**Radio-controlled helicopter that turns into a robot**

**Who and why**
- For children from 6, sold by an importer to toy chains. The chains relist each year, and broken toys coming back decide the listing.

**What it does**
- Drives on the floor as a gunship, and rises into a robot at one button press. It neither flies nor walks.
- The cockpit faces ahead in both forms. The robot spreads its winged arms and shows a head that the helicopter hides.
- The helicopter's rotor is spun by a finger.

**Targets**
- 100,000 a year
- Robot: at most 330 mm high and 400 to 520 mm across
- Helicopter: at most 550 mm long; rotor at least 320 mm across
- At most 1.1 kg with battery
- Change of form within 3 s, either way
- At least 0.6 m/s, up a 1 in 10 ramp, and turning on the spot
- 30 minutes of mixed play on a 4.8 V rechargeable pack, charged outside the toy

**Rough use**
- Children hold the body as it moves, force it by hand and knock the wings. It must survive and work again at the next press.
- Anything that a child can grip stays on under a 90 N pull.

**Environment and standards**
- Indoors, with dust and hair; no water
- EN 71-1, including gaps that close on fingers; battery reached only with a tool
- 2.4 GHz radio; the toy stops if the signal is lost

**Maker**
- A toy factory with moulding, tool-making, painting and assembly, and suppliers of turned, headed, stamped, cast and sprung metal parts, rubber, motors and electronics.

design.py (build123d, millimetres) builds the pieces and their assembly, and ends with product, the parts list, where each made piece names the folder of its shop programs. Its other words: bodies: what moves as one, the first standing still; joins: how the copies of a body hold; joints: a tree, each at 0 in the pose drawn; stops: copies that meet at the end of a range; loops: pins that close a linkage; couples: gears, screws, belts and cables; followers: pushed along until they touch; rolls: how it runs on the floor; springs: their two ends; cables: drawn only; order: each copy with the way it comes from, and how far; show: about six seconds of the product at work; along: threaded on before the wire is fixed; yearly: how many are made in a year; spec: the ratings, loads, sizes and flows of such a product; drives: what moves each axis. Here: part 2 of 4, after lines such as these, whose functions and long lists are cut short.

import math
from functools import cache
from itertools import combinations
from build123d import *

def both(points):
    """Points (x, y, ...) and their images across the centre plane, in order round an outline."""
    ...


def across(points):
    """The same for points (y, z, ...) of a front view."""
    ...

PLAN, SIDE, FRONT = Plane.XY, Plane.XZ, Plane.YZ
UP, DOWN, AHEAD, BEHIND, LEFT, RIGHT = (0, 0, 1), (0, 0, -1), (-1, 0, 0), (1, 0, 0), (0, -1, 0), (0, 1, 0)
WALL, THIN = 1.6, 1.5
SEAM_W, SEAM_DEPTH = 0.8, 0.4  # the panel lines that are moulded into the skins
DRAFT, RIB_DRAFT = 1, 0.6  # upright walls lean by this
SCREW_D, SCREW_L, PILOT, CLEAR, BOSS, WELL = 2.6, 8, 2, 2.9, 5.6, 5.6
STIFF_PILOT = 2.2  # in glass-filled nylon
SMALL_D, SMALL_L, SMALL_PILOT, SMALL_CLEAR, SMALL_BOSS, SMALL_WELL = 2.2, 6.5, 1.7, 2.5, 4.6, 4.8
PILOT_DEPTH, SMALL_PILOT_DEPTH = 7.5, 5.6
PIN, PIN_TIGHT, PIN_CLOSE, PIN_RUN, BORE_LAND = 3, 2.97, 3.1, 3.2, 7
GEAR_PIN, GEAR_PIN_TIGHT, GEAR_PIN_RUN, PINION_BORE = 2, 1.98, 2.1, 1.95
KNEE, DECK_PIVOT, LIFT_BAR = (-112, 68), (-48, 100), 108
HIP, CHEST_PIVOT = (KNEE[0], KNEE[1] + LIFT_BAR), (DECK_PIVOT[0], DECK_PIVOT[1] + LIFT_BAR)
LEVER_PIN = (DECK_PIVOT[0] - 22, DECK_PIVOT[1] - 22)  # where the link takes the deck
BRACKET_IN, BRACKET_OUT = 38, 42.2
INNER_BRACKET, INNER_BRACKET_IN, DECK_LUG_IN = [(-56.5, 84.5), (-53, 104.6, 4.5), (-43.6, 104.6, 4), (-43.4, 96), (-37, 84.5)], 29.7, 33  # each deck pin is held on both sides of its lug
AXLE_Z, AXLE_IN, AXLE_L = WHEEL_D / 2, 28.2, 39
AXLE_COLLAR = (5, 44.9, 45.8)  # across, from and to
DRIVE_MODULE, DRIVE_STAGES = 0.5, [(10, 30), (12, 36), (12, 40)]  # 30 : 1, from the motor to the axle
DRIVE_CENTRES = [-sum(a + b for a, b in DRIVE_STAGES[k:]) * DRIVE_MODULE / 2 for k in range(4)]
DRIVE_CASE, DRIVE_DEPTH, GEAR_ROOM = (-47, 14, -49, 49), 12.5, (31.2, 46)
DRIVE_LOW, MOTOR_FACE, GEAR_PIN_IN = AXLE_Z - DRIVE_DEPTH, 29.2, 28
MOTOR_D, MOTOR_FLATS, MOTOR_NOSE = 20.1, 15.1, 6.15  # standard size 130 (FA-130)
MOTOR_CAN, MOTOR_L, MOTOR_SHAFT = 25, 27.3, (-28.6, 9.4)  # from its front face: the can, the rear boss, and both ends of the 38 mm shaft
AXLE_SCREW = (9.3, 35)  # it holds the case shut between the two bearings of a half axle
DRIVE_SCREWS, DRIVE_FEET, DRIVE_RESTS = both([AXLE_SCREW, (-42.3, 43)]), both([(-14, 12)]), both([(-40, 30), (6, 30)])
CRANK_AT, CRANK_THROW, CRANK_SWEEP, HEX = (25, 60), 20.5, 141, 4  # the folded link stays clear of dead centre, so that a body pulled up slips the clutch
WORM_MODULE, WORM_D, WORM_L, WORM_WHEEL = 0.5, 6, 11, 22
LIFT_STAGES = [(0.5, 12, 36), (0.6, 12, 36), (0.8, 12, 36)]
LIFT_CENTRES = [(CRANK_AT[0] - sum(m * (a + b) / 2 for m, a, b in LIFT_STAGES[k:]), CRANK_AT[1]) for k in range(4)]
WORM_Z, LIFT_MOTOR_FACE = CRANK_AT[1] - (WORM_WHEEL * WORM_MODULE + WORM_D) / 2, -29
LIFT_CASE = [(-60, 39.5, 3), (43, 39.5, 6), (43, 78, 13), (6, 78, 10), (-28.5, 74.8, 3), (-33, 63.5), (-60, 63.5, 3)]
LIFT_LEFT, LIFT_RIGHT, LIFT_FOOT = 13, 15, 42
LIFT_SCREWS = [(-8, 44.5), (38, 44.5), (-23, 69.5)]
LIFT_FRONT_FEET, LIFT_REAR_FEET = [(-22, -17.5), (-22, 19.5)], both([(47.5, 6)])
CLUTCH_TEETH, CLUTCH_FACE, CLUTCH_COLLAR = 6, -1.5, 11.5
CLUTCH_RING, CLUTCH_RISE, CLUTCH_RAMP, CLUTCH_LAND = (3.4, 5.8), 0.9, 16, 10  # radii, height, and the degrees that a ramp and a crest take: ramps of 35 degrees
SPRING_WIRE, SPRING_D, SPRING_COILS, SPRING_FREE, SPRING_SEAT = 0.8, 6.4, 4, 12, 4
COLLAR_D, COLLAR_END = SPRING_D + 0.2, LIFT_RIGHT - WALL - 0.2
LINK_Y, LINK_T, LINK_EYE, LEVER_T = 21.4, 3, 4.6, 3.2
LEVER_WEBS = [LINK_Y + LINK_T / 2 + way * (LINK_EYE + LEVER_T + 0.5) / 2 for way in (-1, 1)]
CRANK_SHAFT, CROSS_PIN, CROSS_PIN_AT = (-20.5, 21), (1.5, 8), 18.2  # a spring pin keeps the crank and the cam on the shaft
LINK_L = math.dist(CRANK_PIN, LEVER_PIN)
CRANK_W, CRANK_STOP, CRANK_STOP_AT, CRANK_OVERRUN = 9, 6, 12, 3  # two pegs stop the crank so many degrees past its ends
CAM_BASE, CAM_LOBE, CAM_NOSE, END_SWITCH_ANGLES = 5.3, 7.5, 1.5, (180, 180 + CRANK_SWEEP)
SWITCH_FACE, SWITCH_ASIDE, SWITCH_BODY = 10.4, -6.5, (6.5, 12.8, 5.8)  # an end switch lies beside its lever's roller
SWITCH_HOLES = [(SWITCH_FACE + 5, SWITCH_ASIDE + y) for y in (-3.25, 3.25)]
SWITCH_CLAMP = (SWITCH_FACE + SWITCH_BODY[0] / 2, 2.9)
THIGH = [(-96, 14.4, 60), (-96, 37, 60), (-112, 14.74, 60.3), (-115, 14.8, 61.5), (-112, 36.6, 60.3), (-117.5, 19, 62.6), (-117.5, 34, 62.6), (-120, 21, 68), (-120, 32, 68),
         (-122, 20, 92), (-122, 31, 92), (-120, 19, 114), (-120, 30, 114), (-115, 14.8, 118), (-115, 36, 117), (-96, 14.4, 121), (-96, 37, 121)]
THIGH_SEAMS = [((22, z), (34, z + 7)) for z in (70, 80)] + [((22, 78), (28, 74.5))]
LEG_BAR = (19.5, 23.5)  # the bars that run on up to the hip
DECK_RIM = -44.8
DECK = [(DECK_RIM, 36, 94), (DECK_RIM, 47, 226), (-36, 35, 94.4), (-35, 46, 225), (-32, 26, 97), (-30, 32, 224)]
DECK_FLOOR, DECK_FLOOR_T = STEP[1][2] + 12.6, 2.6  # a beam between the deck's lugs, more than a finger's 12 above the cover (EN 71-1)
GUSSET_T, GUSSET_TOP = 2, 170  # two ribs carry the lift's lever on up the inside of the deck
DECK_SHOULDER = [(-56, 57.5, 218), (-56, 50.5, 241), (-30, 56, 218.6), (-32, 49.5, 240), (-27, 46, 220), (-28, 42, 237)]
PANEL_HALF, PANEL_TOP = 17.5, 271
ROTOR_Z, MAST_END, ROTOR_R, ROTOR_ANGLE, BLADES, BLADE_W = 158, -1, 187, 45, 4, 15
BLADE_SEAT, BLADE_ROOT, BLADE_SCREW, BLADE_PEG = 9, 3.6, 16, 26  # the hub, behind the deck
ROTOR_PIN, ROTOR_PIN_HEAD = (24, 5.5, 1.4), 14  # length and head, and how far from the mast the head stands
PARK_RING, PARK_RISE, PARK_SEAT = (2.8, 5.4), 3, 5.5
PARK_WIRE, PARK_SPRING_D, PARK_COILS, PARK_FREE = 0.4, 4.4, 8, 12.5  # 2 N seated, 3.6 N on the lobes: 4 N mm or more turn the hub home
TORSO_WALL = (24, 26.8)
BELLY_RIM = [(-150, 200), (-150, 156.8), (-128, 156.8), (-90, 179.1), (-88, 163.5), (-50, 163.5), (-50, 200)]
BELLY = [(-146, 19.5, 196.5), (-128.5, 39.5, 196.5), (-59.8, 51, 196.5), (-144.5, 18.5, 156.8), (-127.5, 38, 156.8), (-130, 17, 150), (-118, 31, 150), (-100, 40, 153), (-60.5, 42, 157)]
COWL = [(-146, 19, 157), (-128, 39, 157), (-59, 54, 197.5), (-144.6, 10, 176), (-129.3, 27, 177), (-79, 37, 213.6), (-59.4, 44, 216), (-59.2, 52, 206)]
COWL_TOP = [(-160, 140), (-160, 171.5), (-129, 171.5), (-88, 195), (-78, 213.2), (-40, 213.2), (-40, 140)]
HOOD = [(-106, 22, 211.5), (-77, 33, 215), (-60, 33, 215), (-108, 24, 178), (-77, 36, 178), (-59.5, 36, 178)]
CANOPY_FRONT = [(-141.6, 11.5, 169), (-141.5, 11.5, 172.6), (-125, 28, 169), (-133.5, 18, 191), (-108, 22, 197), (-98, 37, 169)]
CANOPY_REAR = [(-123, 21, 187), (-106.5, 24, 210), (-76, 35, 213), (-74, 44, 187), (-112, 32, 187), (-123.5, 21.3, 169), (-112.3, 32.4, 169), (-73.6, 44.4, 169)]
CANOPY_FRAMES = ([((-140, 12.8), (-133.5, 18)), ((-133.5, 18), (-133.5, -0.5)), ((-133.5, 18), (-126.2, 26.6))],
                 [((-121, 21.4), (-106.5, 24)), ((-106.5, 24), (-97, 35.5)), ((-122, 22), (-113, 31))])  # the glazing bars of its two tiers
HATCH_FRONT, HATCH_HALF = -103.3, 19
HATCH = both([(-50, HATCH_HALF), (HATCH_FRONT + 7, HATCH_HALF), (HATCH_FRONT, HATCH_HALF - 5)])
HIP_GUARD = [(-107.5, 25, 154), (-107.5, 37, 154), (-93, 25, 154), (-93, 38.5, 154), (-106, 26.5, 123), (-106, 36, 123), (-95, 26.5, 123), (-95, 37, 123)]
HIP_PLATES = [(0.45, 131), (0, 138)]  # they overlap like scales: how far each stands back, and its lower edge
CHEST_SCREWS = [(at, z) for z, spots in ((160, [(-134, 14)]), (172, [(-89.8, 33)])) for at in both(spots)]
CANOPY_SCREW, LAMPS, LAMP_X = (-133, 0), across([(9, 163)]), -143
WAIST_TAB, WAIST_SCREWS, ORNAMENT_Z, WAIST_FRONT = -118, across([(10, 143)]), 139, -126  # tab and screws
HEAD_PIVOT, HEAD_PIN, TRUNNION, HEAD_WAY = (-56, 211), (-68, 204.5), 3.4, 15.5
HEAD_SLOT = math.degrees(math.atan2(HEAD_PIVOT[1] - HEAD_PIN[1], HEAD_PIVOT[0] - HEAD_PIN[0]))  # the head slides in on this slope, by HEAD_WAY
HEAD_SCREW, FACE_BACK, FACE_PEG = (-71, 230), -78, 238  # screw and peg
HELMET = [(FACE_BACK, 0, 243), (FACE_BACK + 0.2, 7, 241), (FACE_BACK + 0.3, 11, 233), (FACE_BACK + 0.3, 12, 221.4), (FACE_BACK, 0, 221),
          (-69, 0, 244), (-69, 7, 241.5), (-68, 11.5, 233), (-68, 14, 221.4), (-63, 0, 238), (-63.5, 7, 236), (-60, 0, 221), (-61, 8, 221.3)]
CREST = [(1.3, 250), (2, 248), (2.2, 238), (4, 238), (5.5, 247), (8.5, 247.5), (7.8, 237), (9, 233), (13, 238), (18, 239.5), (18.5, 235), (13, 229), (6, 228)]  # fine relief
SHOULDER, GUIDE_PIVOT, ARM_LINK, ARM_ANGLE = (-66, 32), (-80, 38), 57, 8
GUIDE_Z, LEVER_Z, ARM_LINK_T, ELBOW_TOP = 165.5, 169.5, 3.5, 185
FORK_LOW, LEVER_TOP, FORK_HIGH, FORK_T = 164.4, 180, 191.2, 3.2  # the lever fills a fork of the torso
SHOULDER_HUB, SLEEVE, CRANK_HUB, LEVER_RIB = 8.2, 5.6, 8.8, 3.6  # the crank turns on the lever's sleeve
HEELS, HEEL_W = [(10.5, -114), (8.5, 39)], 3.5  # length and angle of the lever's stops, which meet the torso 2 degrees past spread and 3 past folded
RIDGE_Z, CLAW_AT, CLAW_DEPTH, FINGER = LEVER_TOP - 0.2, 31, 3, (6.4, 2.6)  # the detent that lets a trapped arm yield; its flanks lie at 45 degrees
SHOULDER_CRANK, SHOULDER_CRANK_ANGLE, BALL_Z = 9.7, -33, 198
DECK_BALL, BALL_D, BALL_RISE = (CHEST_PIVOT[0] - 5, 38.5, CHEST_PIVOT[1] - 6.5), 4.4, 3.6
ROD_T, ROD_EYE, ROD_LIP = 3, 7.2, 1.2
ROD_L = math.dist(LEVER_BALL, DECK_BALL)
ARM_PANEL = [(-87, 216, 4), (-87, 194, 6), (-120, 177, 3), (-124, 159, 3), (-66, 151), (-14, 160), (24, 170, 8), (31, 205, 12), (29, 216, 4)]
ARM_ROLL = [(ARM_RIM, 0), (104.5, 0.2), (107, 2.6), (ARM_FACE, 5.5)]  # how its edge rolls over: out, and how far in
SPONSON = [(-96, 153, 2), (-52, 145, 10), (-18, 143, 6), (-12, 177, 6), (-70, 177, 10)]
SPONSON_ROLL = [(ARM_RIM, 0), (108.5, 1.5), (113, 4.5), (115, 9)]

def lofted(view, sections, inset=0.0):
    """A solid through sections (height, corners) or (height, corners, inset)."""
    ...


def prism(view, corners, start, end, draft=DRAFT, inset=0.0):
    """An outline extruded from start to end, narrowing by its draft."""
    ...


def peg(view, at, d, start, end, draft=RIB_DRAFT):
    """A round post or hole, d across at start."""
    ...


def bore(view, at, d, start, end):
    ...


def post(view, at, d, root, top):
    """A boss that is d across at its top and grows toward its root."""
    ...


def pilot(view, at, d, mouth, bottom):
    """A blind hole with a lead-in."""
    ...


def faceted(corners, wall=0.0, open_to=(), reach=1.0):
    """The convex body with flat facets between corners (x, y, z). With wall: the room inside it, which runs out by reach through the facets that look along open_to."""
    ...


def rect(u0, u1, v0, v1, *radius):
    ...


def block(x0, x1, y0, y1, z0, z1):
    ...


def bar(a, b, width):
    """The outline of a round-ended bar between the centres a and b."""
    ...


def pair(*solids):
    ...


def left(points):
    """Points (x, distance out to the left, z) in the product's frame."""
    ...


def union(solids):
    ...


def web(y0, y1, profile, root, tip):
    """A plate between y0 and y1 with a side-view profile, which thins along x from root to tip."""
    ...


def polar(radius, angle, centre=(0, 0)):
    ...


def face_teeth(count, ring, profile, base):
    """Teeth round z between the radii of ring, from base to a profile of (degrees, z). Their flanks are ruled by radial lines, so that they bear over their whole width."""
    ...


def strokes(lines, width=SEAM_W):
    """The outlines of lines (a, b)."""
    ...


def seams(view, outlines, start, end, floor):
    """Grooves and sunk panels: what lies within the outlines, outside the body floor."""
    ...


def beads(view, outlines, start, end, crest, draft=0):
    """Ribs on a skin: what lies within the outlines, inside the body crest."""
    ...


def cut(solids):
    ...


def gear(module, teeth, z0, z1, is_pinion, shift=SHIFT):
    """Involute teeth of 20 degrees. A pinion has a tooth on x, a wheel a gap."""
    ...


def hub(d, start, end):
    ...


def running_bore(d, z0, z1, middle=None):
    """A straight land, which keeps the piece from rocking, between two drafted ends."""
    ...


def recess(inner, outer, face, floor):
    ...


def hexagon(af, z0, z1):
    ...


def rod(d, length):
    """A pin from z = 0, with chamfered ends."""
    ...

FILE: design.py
def make_half_axle():
    """The gear is pressed up to its collar, and the hub until its end bottoms; it is knurled under both."""
    d, start, end = AXLE_COLLAR
    with BuildPart() as axle:
        add([rod(PIN, AXLE_L), bore(PLAN, (0, 0), d, start - AXLE_IN, end - AXLE_IN)])
    return axle.part


def make_motor_pinion():
    with BuildPart() as pinion:
        add(gear(DRIVE_MODULE, DRIVE_STAGES[0][0], 31.7, 36.4, True))
        cut(bore(PLAN, (0, 0), PINION_BORE, 31.7, 36.4))
    return pinion.part


def drive_gear(stage, wheel, pinion):
    low, high = GEAR_ROOM[0] + 0.2, GEAR_ROOM[1] - 0.2
    with BuildPart() as part:
        add([gear(DRIVE_MODULE, DRIVE_STAGES[stage][1], *wheel, False), gear(DRIVE_MODULE, DRIVE_STAGES[stage + 1][0], *pinion, True)])
        add([hub(4.2, wheel[0], low), peg(PLAN, (0, 0), 4.5, pinion[1], high, 2)])
        cut([recess(6.5, DRIVE_STAGES[stage][1] * DRIVE_MODULE - 4.4, wheel[0], wheel[0] + 1.3), *running_bore(GEAR_PIN_RUN, low, high, (wheel[0] + pinion[1]) / 2)])
    return part.part


def make_first_gear():
    return drive_gear(0, (32.2, 35.2), (35.2, 40.2))


def make_second_gear():
    return drive_gear(1, (37, 40), (40, 45.4))


def make_axle_gear():
    low, high = GEAR_ROOM[0] + 0.2, AXLE_COLLAR[1]
    with BuildPart() as part:
        add([gear(DRIVE_MODULE, DRIVE_STAGES[2][1], 40.7, high, False), hub(5.8, 40.7, low)])
        cut([recess(6.6, 15.6, 40.7, 43), bore(PLAN, (0, 0), PIN_TIGHT, low, high), hub(PIN + 0.2, low, 37)])
    return part.part


@cache
def drive_case():
    """What both halves share, lying on z = 0: the shafts rest in blind saddles in the joint face."""
    x0, x1, y0, y1 = DRIVE_CASE
    motor, deep, flat, rib = DRIVE_CENTRES[0], DRIVE_DEPTH - THIN, MOTOR_FLATS / 2 + 0.15, MOTOR_FACE - MOTOR_L - 0.2
    pads = [prism(PLAN, rect(x - half, x + half, AXLE_IN - 1.8, MOTOR_FACE + 1), deep + 1, 0, RIB_DRAFT) for x, half in zip(DRIVE_CENTRES[1:], (2.3, 2.3, 3))]
    with BuildPart() as case:
        add(prism(PLAN, rect(*DRIVE_CASE, 3), 0, DRIVE_DEPTH))
        cut([*pair(prism(PLAN, rect(x0 + THIN, x1 - THIN, *GEAR_ROOM, 1), 0, deep)), prism(PLAN, rect(x0 + THIN, x1 - THIN, -MOTOR_FACE - 0.2, MOTOR_FACE + 0.2), 0, deep)])
        add([*pair(*pads, prism(PLAN, rect(x0 + 1, motor + 10, 9, 11), deep + 1, 0, RIB_DRAFT), prism(PLAN, rect(x0 + 1, -40.5, 41.2, 47), deep + 1, 0, RIB_DRAFT),
                   prism(PLAN, rect(AXLE_SCREW[0] - 1.8, x1 - 1, GEAR_ROOM[0] - 1, AXLE_SCREW[1] + 1.8), deep + 1, 0, RIB_DRAFT)),
             prism(PLAN, rect(motor - 4, motor + 4, -rib, rib), deep + 1, 0, RIB_DRAFT)])
        # The leads' window, the motors' beds with room for the rear ends of their shafts, and the saddles
        cut([prism(PLAN, rect(x0 - 1, x0 + 3, -8.5, 8.5), -1, 6.5), bore(SIDE, (motor, 0), 3.2, -2, 2),
             *[bore(SIDE, (motor, 0), MOTOR_D + 0.2, -20, 20) & prism(PLAN, rect(motor - flat, motor + flat, *span), 0, 12, RIB_DRAFT) for span in ((-20, -3), (3, 20))],
             *pair(bore(SIDE, (motor, 0), MOTOR_NOSE + 0.1, MOTOR_FACE - 1, GEAR_ROOM[0] + 1), bore(SIDE, (0, 0), PIN + 0.12, AXLE_IN - 0.2, y1 + 1),
                   *[bore(SIDE, (x, 0), GEAR_PIN + 0.02, GEAR_PIN_IN - 0.1, GEAR_PIN_IN + 20.1) for x in DRIVE_CENTRES[1:3]])])
    return case.part


def make_drive_case_lower():
    with BuildPart() as case:
        add(drive_case())
        add([*[post(PLAN, at, BOSS, DRIVE_DEPTH - 1, 0) for at in DRIVE_SCREWS], *[post(PLAN, at, BOSS, DRIVE_DEPTH - 1, 3.5) for at in DRIVE_FEET]])
        add([peg(PLAN, at, 4.4, 0, -0.8) for at in DRIVE_SCREWS])
        cut([*[pilot(PLAN, at, PILOT, -0.8, PILOT_DEPTH) for at in DRIVE_SCREWS], *[pilot(PLAN, at, PILOT, DRIVE_DEPTH, DRIVE_DEPTH - PILOT_DEPTH) for at in DRIVE_FEET]])
        # The corners are cored from outside
        corners = rect(DRIVE_CASE[0] + THIN, -42, 42.8, DRIVE_CASE[3] - THIN, 1.5), rect(AXLE_SCREW[0] - 0.3, DRIVE_CASE[1] - THIN, GEAR_ROOM[0], AXLE_SCREW[1] + 0.3, 1.5)
        cut(pair(*[prism(PLAN, corner, DRIVE_DEPTH, PILOT_DEPTH + 1) for corner in corners]))
    return case.part


def make_drive_case_upper():
    foot = LIFT_FOOT - AXLE_Z
    with BuildPart() as case:
        add(drive_case())
        add([*[post(PLAN, at, WELL + 2.6, DRIVE_DEPTH - 1, 0) for at in DRIVE_SCREWS],
             *[post(PLAN, at, BOSS, DRIVE_DEPTH - 1, end) for at in LIFT_FRONT_FEET for end in (foot, foot - 9)]])
        cut([*[post(PLAN, at, WELL, DRIVE_DEPTH, 2.2) + bore(PLAN, at, CLEAR, 0, 3) + bore(PLAN, at, 4.6, 0, 1) for at in DRIVE_SCREWS],
             *[pilot(PLAN, at, PILOT, foot, foot - PILOT_DEPTH) for at in LIFT_FRONT_FEET],
             prism(PLAN, rect(9, DRIVE_CASE[1] + 1, LIFT_RIGHT + 1.2, LINK_Y + LINK_T + 1), DRIVE_DEPTH + 1, DRIVE_DEPTH - 3)])
    return case.part


# Lift. Its round pieces have z along the product's y, and z = 0 in the joint face of the case


def make_worm():
    """One right-hand start; z = 0 lies under the worm wheel."""
    lead, half = math.pi * WORM_MODULE, WORM_L / 2
    tip, root, slope = WORM_D / 2 + WORM_MODULE * 0.9, WORM_D / 2 - 1.2 * WORM_MODULE, math.tan(math.radians(20))
    width = [(r, lead / 4 + 0.04 + (r - WORM_D / 2) * slope) for r in (root, tip + 0.1)]
    with BuildSketch(Plane.XZ) as groove:
        Polygon(*[(r, -w) for r, w in width], *reversed(width), align=None)
    turn = Solid.sweep(groove.sketch.face(), Wire(Edge.make_helix(lead, lead, WORM_D / 2)), is_frenet=True)
    with BuildPart() as worm:
        with Locations(Rot(0, 0, 45)):
            Cylinder(tip, WORM_L)
        for k in range(-4, 4):
            cut(Pos(0, 0, k * lead) * turn)
        cut(bore(PLAN, (0, 0), PINION_BORE, -half, 1.5))
    return worm.part


def make_worm_gear():
    module, teeth, _ = LIFT_STAGES[0]
    with BuildPart() as part:
        add([gear(WORM_MODULE, WORM_WHEEL, -1.8, 1.8, False, 0), gear(module, teeth, 1.8, 8.8, True)])
        cut(bore(PLAN, (0, 0), GEAR_PIN_RUN, -1.8, 8.8))
    return part.part


def make_lift_gear():
    with BuildPart() as part:
        add([gear(LIFT_STAGES[0][0], LIFT_STAGES[0][2], 5.3, 8.3, False), gear(*LIFT_STAGES[1][:2], -1, 5.3, True), hub(5, 8.3, 8.8)])
        cut([recess(6.5, 13.6, 8.3, 7), bore(PLAN, (0, 0), GEAR_PIN_RUN, -1, 8.8)])
    return part.part


def clutch_teeth(play=0.0):
    """The pinion's ramps; with play, the gear's pockets, which are deeper and wider, so that only the ramps bear."""
    foot, slope = CLUTCH_LAND / 2 + CLUTCH_RAMP, CLUTCH_RISE / CLUTCH_RAMP
    rise = [(angle, CLUTCH_FACE + (foot + angle) * slope) for angle in (-foot - 2, -foot + CLUTCH_RAMP / 2, play / slope - CLUTCH_LAND / 2)]
    return face_teeth(CLUTCH_TEETH, (CLUTCH_RING[0] - 2 * play, CLUTCH_RING[1] + 2 * play), rise + [(-angle, z) for angle, z in reversed(rise)], CLUTCH_FACE - 0.5)


def make_clutch_gear():
    with BuildPart() as part:
        add([gear(LIFT_STAGES[1][0], LIFT_STAGES[1][2], -0.5, SPRING_SEAT, False), hub(15, -0.5, CLUTCH_FACE)])
        cut([recess(7.5, 16.4, SPRING_SEAT, 1.3), bore(PLAN, (0, 0), PIN_RUN, CLUTCH_FACE, SPRING_SEAT), *clutch_teeth(0.1)])
    return part.part


def make_clutch_pinion():
    low = WALL + 0.2 - LIFT_LEFT
    with BuildPart() as part:
        add([gear(*LIFT_STAGES[2][:2], low, CLUTCH_FACE - 2, True), hub(14.4, CLUTCH_FACE, CLUTCH_FACE - 2), *clutch_teeth()])
        cut(bore(PLAN, (0, 0), PIN_TIGHT, low, CLUTCH_FACE))
    return part.part


def make_clutch_shaft():
    """Its collar seats the spring; it is knurled under the pinion."""
    with BuildPart() as shaft:
        with Locations((0, 0, -LIFT_LEFT)):
            add(rod(PIN, LIFT_LEFT + LIFT_RIGHT))
        add(bore(PLAN, (0, 0), COLLAR_D, CLUTCH_COLLAR, COLLAR_END))
    return shaft.part


def coil(outer, wire, length):
    """A compression spring at its fitted length."""
    with BuildPart() as spring:
        with BuildSketch():
            Circle(outer / 2)
            Circle(outer / 2 - wire, mode=Mode.SUBTRACT)
        extrude(amount=length)
    return spring.part


def make_clutch_spring():
    return coil(SPRING_D, SPRING_WIRE, CLUTCH_COLLAR - SPRING_SEAT)


def make_output_gear():
    low, high = WALL + 0.2 - LIFT_LEFT, LIFT_RIGHT - WALL - 0.2
    with BuildPart() as part:
        add([gear(LIFT_STAGES[2][0], LIFT_STAGES[2][2], -10, -4, False), hub(10, -10, low), hub(10, -4, high)])
        add([bore(PLAN, (0, 0), 8.5, low, -LIFT_LEFT), bore(PLAN, (0, 0), 8.5, high, LIFT_RIGHT)])
        cut([recess(11, 22, -4, -7.5), hexagon(HEX - 0.06, 0, LIFT_RIGHT), hub(4.7, -LIFT_LEFT, LIFT_RIGHT - 7.5)])
    return part.part


def make_crank_shaft():
    with BuildPart() as shaft:
        with BuildSketch(Plane.XY.offset(CRANK_SHAFT[0])):
            RegularPolygon(HEX / 2, 6, major_radius=False)
        extrude(amount=CRANK_SHAFT[1] - CRANK_SHAFT[0])
        cut([bore(SIDE, (0, way * CROSS_PIN_AT), CROSS_PIN[0], -HEX, HEX) for way in (-1, 1)])
    return shaft.part


def cross_holes(end, reach=6):
    """For the spring pin at the cam's (-1) or the crank's (1) end of the shaft."""
    return pair(bore(SIDE, (0, end * CROSS_PIN_AT), CROSS_PIN[0] + 0.2, HEX / 2 - 0.03, reach))


def make_crank():
    pin, face = (-CRANK_THROW, 0), LINK_Y - 0.2
    with BuildPart() as crank:
        add([prism(PLAN, bar(pin, (0, 0), CRANK_W), face, face - 4), hub(10, face, LIFT_RIGHT + 0.2), bore(PLAN, pin, BOSS, face, LINK_Y + LINK_T + 0.2)])
        cut([hexagon(HEX - 0.06, LIFT_RIGHT, face), pilot(PLAN, pin, STIFF_PILOT, LINK_Y + LINK_T + 0.2, face - 4), prism(PLAN, bar((-13.5, 0), (-8, 0), 5), face - 4, face - 2), *cross_holes(1)])
    return crank.part


def make_cam():
    """Its lobe lies under the crank pin."""
    top, flank_angle = -LIFT_LEFT - 0.2, 180 - math.degrees(math.acos((CAM_BASE - CAM_NOSE) / (CAM_LOBE - CAM_NOSE)))
    with BuildPart() as cam:
        with BuildSketch(Plane.XY.offset(top)):
            Circle(CAM_BASE)
            with Locations((CAM_NOSE - CAM_LOBE, 0)):
                Circle(CAM_NOSE)
            Polygon(*both([polar(CAM_NOSE, flank_angle, (CAM_NOSE - CAM_LOBE, 0)), polar(CAM_BASE, flank_angle)])[::-1], align=None)
        extrude(amount=-3)
        add(hub(9, top - 3, CRANK_SHAFT[0]))
        cut([hexagon(HEX - 0.06, CRANK_SHAFT[0], top), *cross_holes(-1)])
    return cam.part


def make_link():
    """From the crank pin at the origin to the deck's lever. It pushes, so its shank is a channel."""
    with BuildPart() as link:
        add([prism(PLAN, bar((0, 0), (LINK_L, 0), 7.5), 0, LINK_T), hub(10, 0, LINK_T), prism(PLAN, bar((10, 0), (LINK_L - 17, 0), 7.3), LINK_T, LINK_T + 2.2)])
        add([post(PLAN, (LINK_L, 0), 6.4, LINK_T / 2, (LINK_T + way * LINK_EYE) / 2) for way in (-1, 1)])
        cut([bore(PLAN, (0, 0), BOSS + 0.2, 0, LINK_T), bore(PLAN, (LINK_L, 0), PIN_RUN, -1, LINK_T + 1), prism(PLAN, bar((10, 0), (LINK_L - 17, 0), 4.2), LINK_T + 2.2, 1.8)])
    return link.part


def by_switches(points):
    """Points of an end switch's own plane, as (x, z) on the case, for both switches."""
    return [polar(math.hypot(x, y), angle + math.degrees(math.atan2(y, x)), CRANK_AT) for angle in END_SWITCH_ANGLES for x, y in points]


def lift_case(depth, gear_ends, hole_end, foot):
    """A half of the lift case, drawn on the left, before its screw bosses."""
    floor, x = depth - WALL, LIFT_MOTOR_FACE
    motor_bed = bore(FRONT, (0, WORM_Z), MOTOR_D + 0.2, x - MOTOR_CAN, x + 1) & prism(SIDE, rect(x - 26, x + 0.1, 40, 63), 0, MOTOR_FLATS / 2 + 0.1, RIB_DRAFT)
    with BuildPart() as case:
        add(prism(SIDE, LIFT_CASE, 0, depth))
        cut(prism(SIDE, LIFT_CASE, 0, floor, inset=THIN))
        add([prism(SIDE, rect(x - 0.3, x + 1.8, 40.5, 63), floor + 1, 0, RIB_DRAFT), prism(SIDE, rect(x - 21, x - 19, 40.5, 62.5), floor + 1, 0, RIB_DRAFT),
             prism(SIDE, rect(LIFT_CASE[0][0] + 0.7, x - MOTOR_L - 0.1, WORM_Z - 4, WORM_Z + 4), floor + 1, 0, RIB_DRAFT),
             *[post(SIDE, at, 4.8, floor + 1, end) for at, end in zip(LIFT_CENTRES, gear_ends)],
             prism(SIDE, rect(foot[0] - 4, foot[0] + 4, LIFT_FOOT, LIFT_FOOT + WALL), depth - 1, abs(foot[1]) + 3.5, RIB_DRAFT, -0.05),
             prism(SIDE, rect(42, LIFT_REAR_FEET[0][0] + 3.5, LIFT_FOOT, LIFT_FOOT + WALL), 0, 9.5, RIB_DRAFT, -0.05)])
        cut([motor_bed, bore(FRONT, (0, WORM_Z), MOTOR_NOSE + 0.1, x - 1, x + 3), bore(FRONT, (0, WORM_Z), 3.2, x - MOTOR_CAN, x + MOTOR_SHAFT[0] - 0.8),
             *[pilot(SIDE, at, GEAR_PIN + 0.1, end, hole_end) for at, end in zip(LIFT_CENTRES, gear_ends)],
             bore(SIDE, LIFT_CENTRES[2], PIN + 0.15, floor, depth), bore(SIDE, CRANK_AT, 8.7, floor, depth),
             prism(SIDE, rect(foot[0] - CLEAR / 2, foot[0] + CLEAR / 2, LIFT_FOOT - 1, LIFT_FOOT + 3), 30, abs(foot[1]) - CLEAR / 2, RIB_DRAFT, -0.1),
             prism(SIDE, rect(LIFT_REAR_FEET[0][0] - CLEAR / 2, LIFT_REAR_FEET[0][0] + CLEAR / 2, LIFT_FOOT - 1, LIFT_FOOT + 3), 30, LIFT_REAR_FEET[0][1] - CLEAR / 2, RIB_DRAFT, -0.2)])
    return case.part


def lift_bosses(d, depth):
    """Each is tied to the nearest wall."""
    inside = prism(SIDE, LIFT_CASE, 0, depth, inset=0.7)
    walls = [(x, 40.3 if z < WORM_Z else 74.2) for x, z in LIFT_SCREWS]
    return [solid for at, (x, z) in zip(LIFT_SCREWS, walls) for solid in (post(SIDE, at, d, depth - 1, 0), prism(SIDE, rect(x - 0.4 * d, x + 0.4 * d, z, at[1]), depth - 1, 0, RIB_DRAFT) & inside)]


def make_lift_case_left():
    with BuildPart() as case:
        add(lift_case(LIFT_LEFT, (2, 1.2), 7.2, LIFT_FRONT_FEET[0]))
        add(lift_bosses(SMALL_BOSS, LIFT_LEFT))
        cut([pilot(SIDE, at, SMALL_PILOT, 0, SMALL_PILOT_DEPTH) for at in LIFT_SCREWS])
        # Each end switch sits on two close pegs, under the washer of a screw
        add([bore(SIDE, at, 1.95, LIFT_LEFT - 1, LIFT_LEFT + 4) + peg(SIDE, at, 1.95, LIFT_LEFT + 4, LIFT_LEFT + 4.6, 30) for at in by_switches(SWITCH_HOLES)])
        add([post(SIDE, at, BOSS, LIFT_LEFT - 1, LIFT_LEFT + SWITCH_BODY[2] - 0.05) for at in by_switches([SWITCH_CLAMP])])
        cut([pilot(SIDE, at, PILOT, LIFT_LEFT + SWITCH_BODY[2] - 0.05, LIFT_LEFT - 2) for at in by_switches([SWITCH_CLAMP])])
        cut(prism(SIDE, rect(-55.5, -50.3, WORM_Z - 4.5, WORM_Z + 4.5, 1), LIFT_LEFT - WALL - 0.5, LIFT_LEFT + 1))
    return case.part


def make_lift_case_right():
    beyond = CRANK_OVERRUN + math.degrees(math.asin((CRANK_W + CRANK_STOP) / 2 / CRANK_STOP_AT))
    stops = [polar(CRANK_STOP_AT, angle + way * beyond, CRANK_AT) for angle, way in zip(END_SWITCH_ANGLES, (-1, 1))]
    with BuildPart() as case:
        add(lift_case(LIFT_RIGHT, (9, 9), 13.2, LIFT_FRONT_FEET[1]))
        add([*lift_bosses(SMALL_WELL + 2.2, LIFT_RIGHT), *[post(SIDE, at, CRANK_STOP, LIFT_RIGHT - 1, LINK_Y - 0.8) for at in stops]])
        # A rib behind each stop keeps the wall from bending
        add([prism(SIDE, rect(x - WALL / 2, x + WALL / 2, 39, 79), LIFT_RIGHT - 1, 7, RIB_DRAFT) & prism(SIDE, LIFT_CASE, 0, LIFT_RIGHT, inset=0.7) for x, _ in stops])
        cut([post(SIDE, at, SMALL_WELL, LIFT_RIGHT, THIN) + bore(SIDE, at, SMALL_CLEAR, 0, 3) for at in LIFT_SCREWS])
        mirror(about=Plane.XZ, mode=Mode.REPLACE)
    return case.part


# Thighs, deck and rotor


def make_thighs():
    """Both thighs and the panel between them; two bars run on behind the waist to the hip."""
    x, z = HIP
    bar_side = [(-96.2, 119), (-96.2, 121), (x + 4, 140), (x + 4, z + 4, 3.9), (x - 4, z + 4, 3.9), (x - 4.5, 110)]
    with BuildPart() as thighs:
        add(pair(faceted(THIGH), web(*LEG_BAR, bar_side, -96, -118)))
        cut(pair(*seams(FRONT, strokes(THIGH_SEAMS), -125, -110, Pos(SEAM_DEPTH, 0, 0) * faceted(THIGH))))
        # Hip plates with four panes each
        add(pair(prism(FRONT, rect(17.3, 31.7, 90, 114, 2), -116.5, -123.2, 3)))
        cut(pair(faceted(THIGH, WALL, [BEHIND]),
                 *[prism(FRONT, rect(y, y + 4.2, low, high), -124, -122.4, 5) for y in (19.6, 25.2) for low, high in ((92, 99), (101, 112))]))
        add([prism(FRONT, rect(-16.5, 16.5, 64, 118), -114, -116, 1), prism(FRONT, rect(-6, 6, 64.5, 70), -115, -118, 10)])
        cut([prism(FRONT, rect(-15.1, 15.1, 50, 125), -95, -114, RIB_DRAFT), prism(FRONT, across([(12, 72), (12, 82), (8, 86)]), -117, -115.5, 10), prism(FRONT, rect(-11, 11, 90, 110), -117, -115.5, 10),
             *[peg(FRONT, (y, z), 2, -115.6, -115.1, 30) for y in range(-8, 9, 4) for z in range(94, 107, 4)],
             *thigh_holes(), prism(FRONT, rect(16.6, 21, 56, 65), -95, -113), prism(FRONT, rect(16.6, 19.4, 114, 125), -95, -111)])
    return thighs.part


def thigh_holes(reach=40):
    return pair(*[bore(SIDE, at, PIN_RUN, 14, reach) for at in (KNEE, HIP)])


def make_back_deck():
    """The helicopter's roof: an open channel with the shoulder cowl, the raised panel and the rotor's mast."""
    (dx, dz), (cx, cz), (px, pz), (hx, hz) = DECK_PIVOT, CHEST_PIVOT, LEVER_PIN, HEAD_PIN
    pin_end = MAST_END + ROTOR_PIN_HEAD - ROTOR_PIN[0]
    horn = [(DECK_RIM, 28.5, 238), (DECK_RIM, 39.5, 238), (DECK_RIM, 32, 248), (DECK_RIM, 36, 248), (-29, 31, 238.3), (-29, 37, 238.3), (-31, 34, 246)]
    foot = [(-34, dz - 5.8), (dx - 6, dz - 5.4, 5), (dx - 6, dz + 6, 5), (-34, dz + 16)]
    lever = [(-32.8, 106), (dx - 2, 104), (px - 7, pz - 0.6, 4), (px + 0.6, pz - 7, 4), (-35, dz), (-32.8, dz)]
    gusset = [(-30, dz), (dx - 8, dz - 4), (-32, GUSSET_TOP), (-30, GUSSET_TOP)]
    floor = prism(FRONT, rect(-40, 40, DECK_FLOOR, DECK_FLOOR + DECK_FLOOR_T), -30, DECK_RIM - 2, RIB_DRAFT)
    under_floor = prism(FRONT, rect(1 - DECK_LUG_IN, DECK_LUG_IN - 1, 90, dz), DECK_RIM - 1, -31)
    ear = [(-31.4, cz - 14), (cx - 9.5, cz - 10.5, 3), (cx - 7, cz - 2), (cx - 3, cz + 4.5, 4), (-31.4, cz + 6)]
    within = faceted(both(DECK), 0.8, [AHEAD]) + block(-60, DECK_RIM, 0, 50, 90, 120)
    pad = [(-31, DECK_BALL[2] - 2.8), (DECK_BALL[0] - 2.6, DECK_BALL[2] - 2.5, 2.4), (DECK_BALL[0] - 2.6, DECK_BALL[2] + 2.5, 2.4), (-31, DECK_BALL[2] + 2.8)]
    finger = [(-31.2, ROTOR_Z + 15), (-41, hz - 10), (hx - 2.7, hz - 2.8, 2.5), (hx - 2.7, hz + 2.6, 2.5), (cx - 4.2, cz - 0.2), (cx - 3, cz + 2.6, 3), (-31.2, cz + 11)]
    with BuildPart() as deck:
        add([faceted(both(DECK)), faceted(both(DECK_SHOULDER)), *pair(faceted(horn)), peg(FRONT, (0, ROTOR_Z), 32, -33, -18, 25), peg(FRONT, (0, ROTOR_Z), 17, -20, MAST_END, 4)])
        cut([faceted(both(DECK), WALL, [AHEAD]) + under_floor - floor, faceted(both(DECK_SHOULDER), WALL, [AHEAD]),
             peg(FRONT, (0, ROTOR_Z), 30, -36, -19, 25), peg(FRONT, (0, ROTOR_Z), 13, -20, MAST_END - WALL, 4),
             prism(FRONT, across([(56, 212), (46, 245)]), -60, DECK_RIM, inset=0.4), prism(SIDE, [(-57, 221), (-44, 245), (-60, 245)], -60, 60, 0),
             *pair(*[prism(FRONT, rect(INNER_BRACKET_IN - 0.3, DECK_LUG_IN + 0.3, 92, top), DECK_RIM - 1, end) for top, end in ((97, -41), (dz + 3, -42.6))])])
        add([prism(FRONT, rect(-PANEL_HALF, PANEL_HALF, 239, PANEL_TOP, 1), DECK_RIM, DECK_RIM + 2.4, 3),
             *pair(prism(FRONT, rect(7, 9, 240, 263), DECK_RIM, DECK_RIM - 1.5, 10)), post(FRONT, (0, ROTOR_Z), 6.4, MAST_END - 1, pin_end - THIN)])
        add([facing(FRONT, (0, ROTOR_Z), MAST_END) * Rot(0, 0, ROTOR_ANGLE) * lobe for lobe in park_lobes(0, 1)])
        # Lugs for the base, the torso and the link. The fingers that tip the head bear on the chest's pin, and are rooted from the mast to the cowl
        add([*pair(web(DECK_LUG_IN, BRACKET_IN - 0.05, foot, -34, -56) & within, web(TORSO_WALL[1] + 0.2, TORSO_WALL[1] + 4.2, ear, -31.4, -59), web(1.5, 4.3, finger, -31.2, -72)),
             *[web(y - LEVER_T / 2 - 0.3, y + LEVER_T / 2 + 0.3, lever, -32.8, -78) for y in LEVER_WEBS]])
        add([web(y - GUSSET_T / 2, y + GUSSET_T / 2, gusset, -30, dx - 10) & faceted(both(DECK), 0.8, [AHEAD], 20) for y in LEVER_WEBS])
        add(pair(web(30, DECK_BALL[1] - BALL_RISE + 0.23, pad, -31, -59) & faceted(both(DECK), 0.8, [AHEAD], 20)))
        cut([bore(FRONT, (0, ROTOR_Z), PIN_TIGHT, pin_end, MAST_END), peg(FRONT, (0, ROTOR_Z), PIN + 0.6, MAST_END, MAST_END - 0.4, 45), *deck_holes()])
    return deck.part


def deck_holes(reach=40):
    seat = DECK_BALL[1] - BALL_RISE
    return [bore(SIDE, LEVER_PIN, PIN_TIGHT, -reach, LEVER_T - LEVER_WEBS[0]), bore(SIDE, HEAD_PIN, GEAR_PIN_TIGHT, -6, reach),
            *pair(bore(SIDE, DECK_PIVOT, PIN_RUN, 32, reach), bore(SIDE, CHEST_PIVOT, PIN_RUN, 0.5, reach), bore(SIDE, DECK_BALL[::2], SMALL_PILOT, seat - 6.5, reach))]


def park_lobes(level, way):
    """One half of the parking cam, on a face at level: the mast's lobes point up z (1), the hub's down (-1) between them."""
    half = 180 / BLADES
    rise = [(step * half / 3, level + way * PARK_RISE * (1 - abs(step) / 3)) for step in range(-3, 4)]
    return [Rot(0, 0, half * (way < 0)) * lobe for lobe in face_teeth(BLADES, PARK_RING, rise, level - way * 0.5)]


def rotor_cross(z0, z1):
    return [bore(PLAN, (0, 0), 24, z0, z1), *[Rot(0, 0, 180 * k / (BLADES / 2)) * prism(PLAN, rect(-31, 31, -7, 7, 2), z0, z1) for k in range(BLADES // 2)]]


def make_rotor_hub():
    """z = 0 is the mast's end. The hub lifts against its spring as the lobes ride over."""
    screws, pegs = [[polar(r, 360 * k / BLADES) for k in range(BLADES)] for r in (BLADE_SCREW, BLADE_PEG)]
    top, barrel = BLADE_SEAT + BLADE_ROOT, 2 * PARK_RING[1] + 0.4
    with BuildPart() as rotor:
        add([*rotor_cross(BLADE_SEAT, BLADE_SEAT - WALL), hub(barrel, BLADE_SEAT - 1, PARK_RISE), hub(9.4, BLADE_SEAT, top), *park_lobes(PARK_RISE, -1)])
        add([*[post(PLAN, at, SMALL_BOSS, BLADE_SEAT, top) for at in screws], *[post(PLAN, at, 3, BLADE_SEAT, top - 0.3) for at in pegs]])
        add(hub(5, PARK_RISE, 0.3))
        cut([bore(PLAN, (0, 0), PIN_RUN, 0, PARK_SEAT), hub(ROTOR_PIN[1] + 0.5, top, PARK_SEAT), *[pilot(PLAN, at, SMALL_PILOT, top, BLADE_SEAT - WALL) for at in screws]])
    return rotor.part


def make_rotor_spring():
    return coil(PARK_SPRING_D, PARK_WIRE, ROTOR_PIN_HEAD - PARK_SEAT)


def make_rotor_cap():
    base = BLADE_SEAT + BLADE_ROOT
    with BuildPart() as cap:
        add([*rotor_cross(base, base + THIN), peg(PLAN, (0, 0), 18, base + 1, base + 6, 30)])
        cut([peg(PLAN, (0, 0), 14.5, base, base + 4.4, 30), *[bore(PLAN, polar(BLADE_SCREW, 360 * k / BLADES), SMALL_CLEAR, base, base + 2) for k in range(BLADES)]])
    return cap.part


def make_rotor_pin():
    """Its head seats the spring at z = 0; it is knurled where it stands in the mast."""
    length, head_d, head_h = ROTOR_PIN
    with BuildPart() as pin:
        with Locations((0, 0, -length)):
            add(rod(PIN, length + 1))
        add(bore(PLAN, (0, 0), head_d, 0, head_h))
    return pin.part


def make_blade():
    """Along x from the rotor's axis: a thick grip, a neck and the blade."""
    half = BLADE_W / 2
    outline = both([(44, 4), (70, 4), (77, half), (ROTOR_R, half, 3)])
    with BuildPart() as blade:
        add(prism(PLAN, both([(11, 6, 1), (47, 6), (51, 4)]), 0, BLADE_ROOT, 3))
        add(lofted(PLAN, [(0, outline), (0.9, outline, 0.05), (2.2, outline, 2)]))
        cut([post(PLAN, (BLADE_SCREW, 0), SMALL_BOSS + 0.2, 0, BLADE_ROOT), post(PLAN, (BLADE_PEG, 0), 3.15, 0, BLADE_ROOT)])
    return blade.part

# Torso, chest and head


def make_torso():
    """The belly under the chest, with two walls that carry the hip, the deck's hinge and the head."""
    (bx, bz), (cx, cz), (hx, hz), (sx, out) = HIP, CHEST_PIVOT, HEAD_PIVOT, SHOULDER
    lug = [(sx - 3.8, 25.5), (sx + 3.8, 25.5), (sx + 3.8, out + 3.6, 3.5), (sx - 3.8, out + 3.6, 3.5)]
    wall_side = [(-121, 151), (bx - 3.6, bz + 3.6, 3.8), (-92, 182), (-74, 205), (hx - 4, hz + 1.7), (cx + 4.2, cz + 4.7, 4), (cx + 4.2, cz - 5, 4), (-59, 192), (-59.8, 151)]
    play, slope = TRUNNION / 2 + 0.1, math.radians(HEAD_SLOT)
    ramp = [(hx + x, hz + x * math.tan(slope) - play / math.cos(slope)) for x in (-play, 12)]
    saddle = [(hx - play - 0.1, hz + 8), (*ramp[0], play - 0.05), ramp[1], (hx + 12, hz + 8)]
    opening = [UP, BEHIND]
    skin = faceted(both(BELLY))
    inside = faceted(both(BELLY), 1, opening, 60)
    with BuildPart() as torso:
        add([skin, *pair(faceted(HIP_GUARD), *[prism(PLAN, rect(-107.9, -95, 27, 38.8, 1), 155, z, RIB_DRAFT, back) for back, z in HIP_PLATES])])
        cut([faceted(both(BELLY), WALL, opening), prism(SIDE, BELLY_RIM, -60, 60, 0),
             prism(PLAN, rect(WAIST_TAB + 0.5, -50, -TORSO_WALL[0] - 0.5, TORSO_WALL[0] + 0.5), 149, 165), *pair(prism(PLAN, rect(-105.3, -95.6, 27.8, 35.4), 156, 125, 1.2))])
        wall = prism(SIDE, wall_side, -60, 0, 0) & prism(PLAN, rect(-130, -40, TORSO_WALL[0] - 0.3, TORSO_WALL[1] + 0.5), 150, 216, 0.55)
        add([feature & inside for feature in (
            *pair(wall, prism(PLAN, lug, 150, FORK_LOW, inset=-0.4), post(PLAN, GUIDE_PIVOT, 7.5, 150, GUIDE_Z - 0.1)),
            *[post(PLAN, at, WELL + 2.8, 150, z) for at, z in CHEST_SCREWS])])
        add([*pair(prism(PLAN, lug, FORK_HIGH, FORK_HIGH + FORK_T), bore(PLAN, GUIDE_PIVOT, BOSS, GUIDE_Z - 1, GUIDE_Z + ARM_LINK_T + 0.2)),
             prism(PLAN, rect(WAIST_TAB - 0.1, WAIST_TAB + WALL + 0.1, -15, 15), 152, 138, RIB_DRAFT)])
        cut([*[post(PLAN, at, WELL, 120, z - WALL) + bore(PLAN, at, CLEAR, z - 3, z) for at, z in CHEST_SCREWS],
             *pair(bore(PLAN, SHOULDER, PIN_TIGHT, 155, FORK_HIGH + FORK_T), pilot(PLAN, GUIDE_PIVOT, PILOT, GUIDE_Z + ARM_LINK_T + 0.2, GUIDE_Z + ARM_LINK_T - PILOT_DEPTH)),
             *pair(peg(PLAN, SHOULDER, 5.2, 152, FORK_LOW - 5), peg(PLAN, GUIDE_PIVOT, 4.6, 152, GUIDE_Z - 5.2)),
             prism(SIDE, saddle, -30, 30, 0), *torso_holes(), *waist_holes()])
    return torso.part


def torso_holes(reach=30):
    """For the hip and chest pins."""
    return pair(*[bore(SIDE, at, PIN_TIGHT, 22, reach) for at in (HIP, CHEST_PIVOT)])


def fork_rooms(reach=70):
    """The room in each shoulder's fork."""
    return pair(block(SHOULDER[0] - 5, SHOULDER[0] + 5, 26, reach, FORK_LOW, FORK_HIGH))


def waist_holes(reach=WAIST_TAB - 1):
    return [bore(FRONT, at, SMALL_CLEAR, WAIST_TAB + 3, reach) for at in WAIST_SCREWS]


def cowl(inset):
    slope = (COWL[2][0] - COWL[1][0], COWL[2][2] - COWL[1][2])
    below = [DOWN, (slope[1], 0, -slope[0]), BEHIND] * (inset > 0)
    return faceted(both(COWL), inset, below) & prism(SIDE, COWL_TOP, -60, 60, 0, inset)


def make_chest():
    """The cockpit's rim and nose, with the hood that the head rises through."""
    slats = [bar((-84 + 2 * k, 44.5 - 1.3 * k), (-65, 50.6 - 2.1 * k), 1) for k in range(3)] + [bar((-124, 35.5 - 2.1 * k), (-88, 46.3 - 1.9 * k), 1) for k in range(3)]
    (hx, hz), play = HEAD_PIVOT, TRUNNION / 2 + 0.15
    with BuildPart() as chest:
        add([cowl(0), faceted(both(HOOD)) - prism(SIDE, COWL_TOP, -60, 60, 0, 1)])
        add(prism(FRONT, across([(17.5, 157), (10.5, 169.5)]), -148, -143, 0) & Pos(-0.6, 0, 0) * cowl(0))
        add(pair(*beads(PLAN, slats, 160, 215, Pos(0, 0, 0.8) * cowl(0))))
        cut(pair(*seams(PLAN, strokes([((-126.6, 31.5), (-126, 38))]), 150, 180, Pos(0, 0, -0.8) * cowl(0))))
        cut([cowl(WALL), faceted(both(HOOD), WALL, [DOWN, BEHIND])])
        add([post(PLAN, at, BOSS, 200, z) & prism(SIDE, COWL_TOP, -60, 60, 0, 0.5) for at, z in CHEST_SCREWS])
        # Two hooked tabs keep the head's trunnions in their saddles
        add(pair(block(-62, hx + play + THIN, HATCH_HALF, TORSO_WALL[1] - 0.1, hz + play, 215), block(hx + play, hx + play + THIN, HATCH_HALF, TORSO_WALL[0] - 0.4, hz - 0.6, 214)))
        cut([prism(PLAN, HATCH, 216, 175, RIB_DRAFT, -0.4),
             prism(PLAN, both([(-119, 25), (-117, 27.6), (-102, 27.6)]), 170, 190),
             *[pilot(PLAN, at, PILOT, z, z + PILOT_DEPTH) for at, z in CHEST_SCREWS], bore(PLAN, CANOPY_SCREW, SMALL_CLEAR, 168, 173), *lamp_holes()])
    return chest.part


def lamp_holes(reach=-148):
    return [bore(FRONT, at, 3.05, LAMP_X, reach) + peg(FRONT, at, 6, -146.6, -145.4, 45) + bore(FRONT, at, 6, -146.6, reach) for at in LAMPS]


def make_canopy():
    tiers = [both(CANOPY_FRONT), both(CANOPY_REAR)]
    with BuildPart() as canopy:
        add([faceted(tier) for tier in tiers])
        add(pair(*[bead for tier, bars in zip(tiers, CANOPY_FRAMES) for bead in beads(PLAN, strokes(bars, 2), 170, 212, faceted(tier, -SEAM_DEPTH), RIB_DRAFT)]))
        cut(union([faceted(tier, THIN, [DOWN]) for tier in tiers]) - post(PLAN, CANOPY_SCREW, SMALL_BOSS, 200, 160))
        cut([prism(SIDE, COWL_TOP, -60, 60, 0), faceted(both(HOOD), -0.15), pilot(PLAN, CANOPY_SCREW, SMALL_PILOT, COWL_TOP[1][1], COWL_TOP[1][1] + SMALL_PILOT_DEPTH)])
    return canopy.part


def make_waist():
    """The belt, with two sunk eyes beside the buckle and a plate under it."""
    belt = both([(WAIST_FRONT, 8, 131), (WAIST_FRONT, 8, 149), (-121, 25, 133.5), (-121, 25, 149.1), (-114, 38, 140), (-114, 37, 149.2), (-108, 39.5, 138), (-108, 38.5, 149.7), (-108, 8, 129), (-108, 26, 131)])
    plate = both([(-124.4, 7, 137), (-123, 6, 118), (-122, 0, 114), (-117.3, 19, 137), (-117.3, 13, 118.5), (-117.3, 0, 112)])
    with BuildPart() as waist:
        add([faceted(belt), faceted(plate)])
        cut([faceted(belt, WALL, [BEHIND]), faceted(plate, WALL, [BEHIND]), prism(FRONT, rect(-24.5, 24.5, 125, 155), -100, WAIST_TAB - 0.4)])
        add([post(FRONT, at, SMALL_BOSS, WAIST_FRONT, WAIST_TAB) & faceted(belt, 1) for at in WAIST_SCREWS])
        cut(pair(prism(FRONT, [(9, 135), (24, 137.5), (35, 143), (35, 144.5), (9, 146.5)], -127, -110) - faceted(belt, 0.7)))
        cut([bore(FRONT, (0, ORNAMENT_Z), 6.1, -130, -120), *[pilot(FRONT, at, SMALL_PILOT, WAIST_TAB, WAIST_TAB - 5.3) for at in WAIST_SCREWS]])
    return waist.part


def make_ornament():
    with BuildPart() as ornament:
        with BuildSketch(Plane.XZ):
            with BuildLine():
                Polyline((3.6, 1.2), (4.8, 1.2), (5.4, 3), (6.4, 3), (7, 1), (7, 0), (3, 0), (3, -3), (1.7, -3), (1.6, 1), (0, 1), (0, 3))
                ThreePointArc((0, 3), (2, 2.55), (3.6, 1.2))
            make_face()
        revolve(axis=Axis.Z)
    return ornament.part


def make_head_carrier():
    """The collar that fills the hatch, with the neck's tongue above it and the fork below, which slides over the deck's pin."""
    (hx, hz), half = HEAD_PIVOT, HATCH_HALF - 0.4
    collar = [(HATCH_FRONT + 0.6, 208.6), (HATCH_FRONT + 0.6, 211.2), (-80, 214), (hx + 2.4, 213.4, 2.2), (hx + 2.4, 208.6, 2.2), (hx - 3, 208.6), (hx - 5, 211.2), (-80, 211.4)]
    root, near, far, mouth = [polar(-r, HEAD_SLOT, HEAD_PIVOT) for r in (6, 12.5, 25, 32)]
    with BuildPart() as carrier:
        add(pair(prism(SIDE, collar, 0, half, RIB_DRAFT) & prism(PLAN, HATCH, 205, 216, 0, 0.35), peg(SIDE, HEAD_PIVOT, TRUNNION + 0.1, half - 1, TORSO_WALL[1] - 0.2)))
        add([prism(SIDE, bar(root, far, 8.8), -1.45, 1.45, 0), prism(SIDE, [(hx - 3, 212), far, (far[0] - 4, 212)], -1.45, 1.45, 0),
             prism(SIDE, bar((HEAD_SCREW[0], 215), HEAD_SCREW, 6), -1.2, 1.2, 0)])
        cut([prism(SIDE, bar(near, mouth, GEAR_PIN + 0.15), -2, 2, 0), bore(SIDE, polar(-29.4, HEAD_SLOT, HEAD_PIVOT), 3.6, -2, 2), bore(SIDE, HEAD_SCREW, SMALL_CLEAR, -2, 2)])
    return carrier.part


def helmet_half(boss):
    x = HEAD_SCREW[0]
    neck = [(x - 5.5, 0, 214.2), (x - 3.5, 5, 214.4), (x + 3.5, 5, 214.4), (x + 5.5, 0, 214.2), (x - 5.5, 0, 224), (x - 3.5, 5, 224), (x + 3.5, 5, 224), (x + 5.5, 0, 224)]
    with BuildPart() as helmet:
        add([faceted(left(HELMET)), faceted(left(neck))])
        cut([faceted(left(HELMET), THIN, [RIGHT]) - post(SIDE, HEAD_SCREW, boss, 15, 1.2), prism(SIDE, rect(x - 3.1, x + 3.1, 213, 225), -1, 1.3, 0),
             bore(FRONT, (0, FACE_PEG), 2.6, FACE_BACK - 1, FACE_BACK + 3)])
    return helmet.part


def make_helmet_left():
    with BuildPart() as helmet:
        add(helmet_half(SMALL_BOSS))
        cut(pilot(SIDE, HEAD_SCREW, SMALL_PILOT, 1.2, 8))
    return helmet.part


def make_helmet_right():
    with BuildPart() as helmet:
        add(helmet_half(SMALL_WELL + 2.2))
        cut([post(SIDE, HEAD_SCREW, SMALL_WELL, 15, 2.4), bore(SIDE, HEAD_SCREW, SMALL_CLEAR, 0, 3)])
        mirror(about=Plane.XZ, mode=Mode.REPLACE)
    return helmet.part


def make_mask():
    """The mask and its horned crest."""
    back = FACE_BACK
    mask = both([(back, 7.5, 235), (back, 7.5, 224), (back, 3, 217), (back - 4.5, 5, 233), (back - 4.5, 5, 225), (back - 4, 2, 218.5), (back - 7, 0, 231), (back - 7, 0, 225)])
    with BuildPart() as face:
        add([prism(FRONT, across(CREST), back, back - 2.4, 3), faceted(mask)])
        add([faceted(both([(back - 1, 1.6, 230), (back - 1, 1.4, 247), (back - 5.5, 0.5, 233), (back - 3.4, 0.5, 245)])),
             *pair(faceted([(back - 1, 3, 230), (back - 1, 6.5, 230), (back - 1, 5.9, 245), (back - 1, 7.7, 245), (back - 4.6, 5, 233), (back - 3, 6.7, 243)]))])
        cut([faceted(mask, 2.4, [BEHIND]), *pair(prism(FRONT, [(1.4, 227.6), (4.8, 228.6), (4.8, 230.4), (1.4, 229.2)], back - 8, back - 4, 2)),
             prism(FRONT, rect(-2, 2, 221.4, 222.6), back - 8, back - 4.2, 2)])
        add(bore(FRONT, (0, FACE_PEG), 2.5, back - 1, back + 2.6))
    return face.part


# Shoulders. Lever, crank and guide stand on their pivots, and reach along x


def lever_knee(side):
    """The lever is cranked under the ball, to pass the folded thigh: that point, and a place there that looks at the elbow."""
    x, y = polar(SHOULDER_CRANK, side * (SHOULDER_CRANK_ANGLE - ARM_ANGLE))
    return (x, y), Pos(x, y) * Rot(0, 0, math.degrees(math.atan2(-y, ARM_LINK - x)))


def elbow_bore():
    return [Pos(ARM_LINK, 0) * length for length in running_bore(PIN_CLOSE, GUIDE_Z, ELBOW_TOP)]


def make_shoulder_lever(side=1):
    """A deep T that carries the whole arm. The crank's claw straddles the ridge on its rib."""
    (knee, along), top, half = lever_knee(side), LEVER_Z + ARM_LINK_T, LEVER_RIB / 2
    ridge = across([(half + 0.1, top - 1), (half, RIDGE_Z - half), (0, RIDGE_Z)])
    with BuildPart() as lever:
        add([prism(PLAN, bar(knee, (ARM_LINK, 0), 7), LEVER_Z, top), prism(PLAN, bar((0, 0), knee, 6.6), LEVER_Z, LEVER_TOP - 0.3, RIB_DRAFT),
             along * prism(FRONT, ridge, 0, math.dist(knee, (ARM_LINK, 0)), 0), *[post(PLAN, (ARM_LINK, 0), 6.6, LEVER_Z, end) for end in (GUIDE_Z, ELBOW_TOP)]])
        add([hub(SHOULDER_HUB, LEVER_Z, LEVER_TOP), hub(SHOULDER_HUB - 0.1, LEVER_Z, FORK_LOW + 0.1), peg(PLAN, (0, 0), SLEEVE, LEVER_TOP, FORK_HIGH - 0.1),
             *[prism(PLAN, bar((0, 0), polar(length, side * angle), HEEL_W), top, LEVER_TOP - 0.5, RIB_DRAFT) for length, angle in HEELS]])
        cut([*running_bore(PIN_CLOSE, FORK_LOW, FORK_HIGH), *elbow_bore(),
             prism(PLAN, bar((0.55 * knee[0], 0.55 * knee[1]), (0.9 * knee[0], 0.9 * knee[1]), 2), LEVER_TOP, top - 1, RIB_DRAFT)])
    return lever.part


def make_shoulder_lever_left():
    return make_shoulder_lever(1)


def make_shoulder_lever_right():
    return make_shoulder_lever(-1)


def make_shoulder_crank(side=1):
    """It carries the rod's ball, and turns the lever by a claw on a springy finger of 2.7 N/mm, 38 from the pivot, which rests unstrained and so doesn't creep.
    Play takes 0.7 of the claw's depth; the rest holds 0.24 N m with no friction and 0.35 dry. A knocked arm clicks in again at its stop in the next transformation."""
    (knee, along), low, seat, half = lever_knee(side), LEVER_TOP + 0.05, BALL_Z - BALL_RISE, FINGER[0] / 2
    tip, top, notch = RIDGE_Z - CLAW_DEPTH, low + FINGER[1], CLAW_DEPTH + 0.03
    claw = across([(0, tip + notch), (notch, tip), (notch + 0.5, tip), (notch + 2.4, tip + 1.9), (notch + 2.3, top)])
    with BuildPart() as crank:
        add([hub(CRANK_HUB, low, FORK_HIGH - 0.15), post(PLAN, knee, BOSS, low, seat), prism(PLAN, bar((0, 0), knee, 3.4), low, FORK_HIGH - 1, RIB_DRAFT)])
        add([along * prism(PLAN, rect(-3, CLAW_AT, -half, half, 2), low, top), along * prism(FRONT, claw, CLAW_AT - 2, CLAW_AT + 2, 0)])
        cut([peg(PLAN, (0, 0), SLEEVE + 0.15, LEVER_TOP, FORK_HIGH), peg(PLAN, knee, SMALL_PILOT, seat, seat - 6.5), peg(PLAN, knee, 2.4, low, seat - 8)])
    return crank.part


def make_shoulder_crank_left():
    return make_shoulder_crank(1)


def make_shoulder_crank_right():
    return make_shoulder_crank(-1)


def make_guide_link():
    top = GUIDE_Z + ARM_LINK_T
    with BuildPart() as guide:
        add([prism(PLAN, bar((0, 0), (ARM_LINK, 0), 5.4), GUIDE_Z, top), hub(8.6, GUIDE_Z, top), post(PLAN, (ARM_LINK, 0), 6, GUIDE_Z, ELBOW_TOP)])
        cut([bore(PLAN, (0, 0), BOSS + 0.2, GUIDE_Z, top), *elbow_bore()])
    return guide.part


def make_shoulder_rod_left():
    """Two like eyes at right angles. Each is an open cup with one lip, so that its cores draw straight out; the stud is screwed through it, and the ball holds the lip."""
    seat, rim = BALL_D / 2 + 0.05, ROD_EYE / 2
    lip = (math.sqrt(seat**2 - ROD_LIP**2), -ROD_LIP)
    with BuildSketch() as eye:
        with BuildLine():
            Polyline((seat, 0), (seat + 0.05, 1.8), (rim - 0.05, 1.8), (rim, -ROD_LIP), (rim - 0.05, 1 - BALL_RISE), (seat, 1 - BALL_RISE), lip)
            RadiusArc(lip, (seat, 0), -seat)
        make_face()
    with BuildPart() as part:
        revolve((Plane.XZ * eye.sketch).faces(), axis=Axis.Z)
        revolve((Pos(ROD_L, 0, 0) * Rot(180, 0, 0) * eye.sketch).faces(), axis=Axis((ROD_L, 0, 0), RIGHT))
        add(block(2.6, ROD_L - 2.6, -ROD_T / 2, ROD_T / 2, -ROD_T / 2, ROD_T / 2))
    return part.part


def make_shoulder_rod_right():
    return mirror(make_shoulder_rod_left(), about=Plane.XZ)


# Arms, drawn on the left


def arm_skin(inset, reach=1.0):
    def rolled(outline, roll):
        rim = (roll[0][0] - reach * bool(inset), outline, inset)
        return lofted(SIDE, [rim, *[(out - inset * k / 3, outline, back + inset * (1 - k / 4)) for k, (out, back) in enumerate(roll) if k]])

    return rolled(ARM_PANEL, ARM_ROLL) + rolled(SPONSON, SPONSON_ROLL)
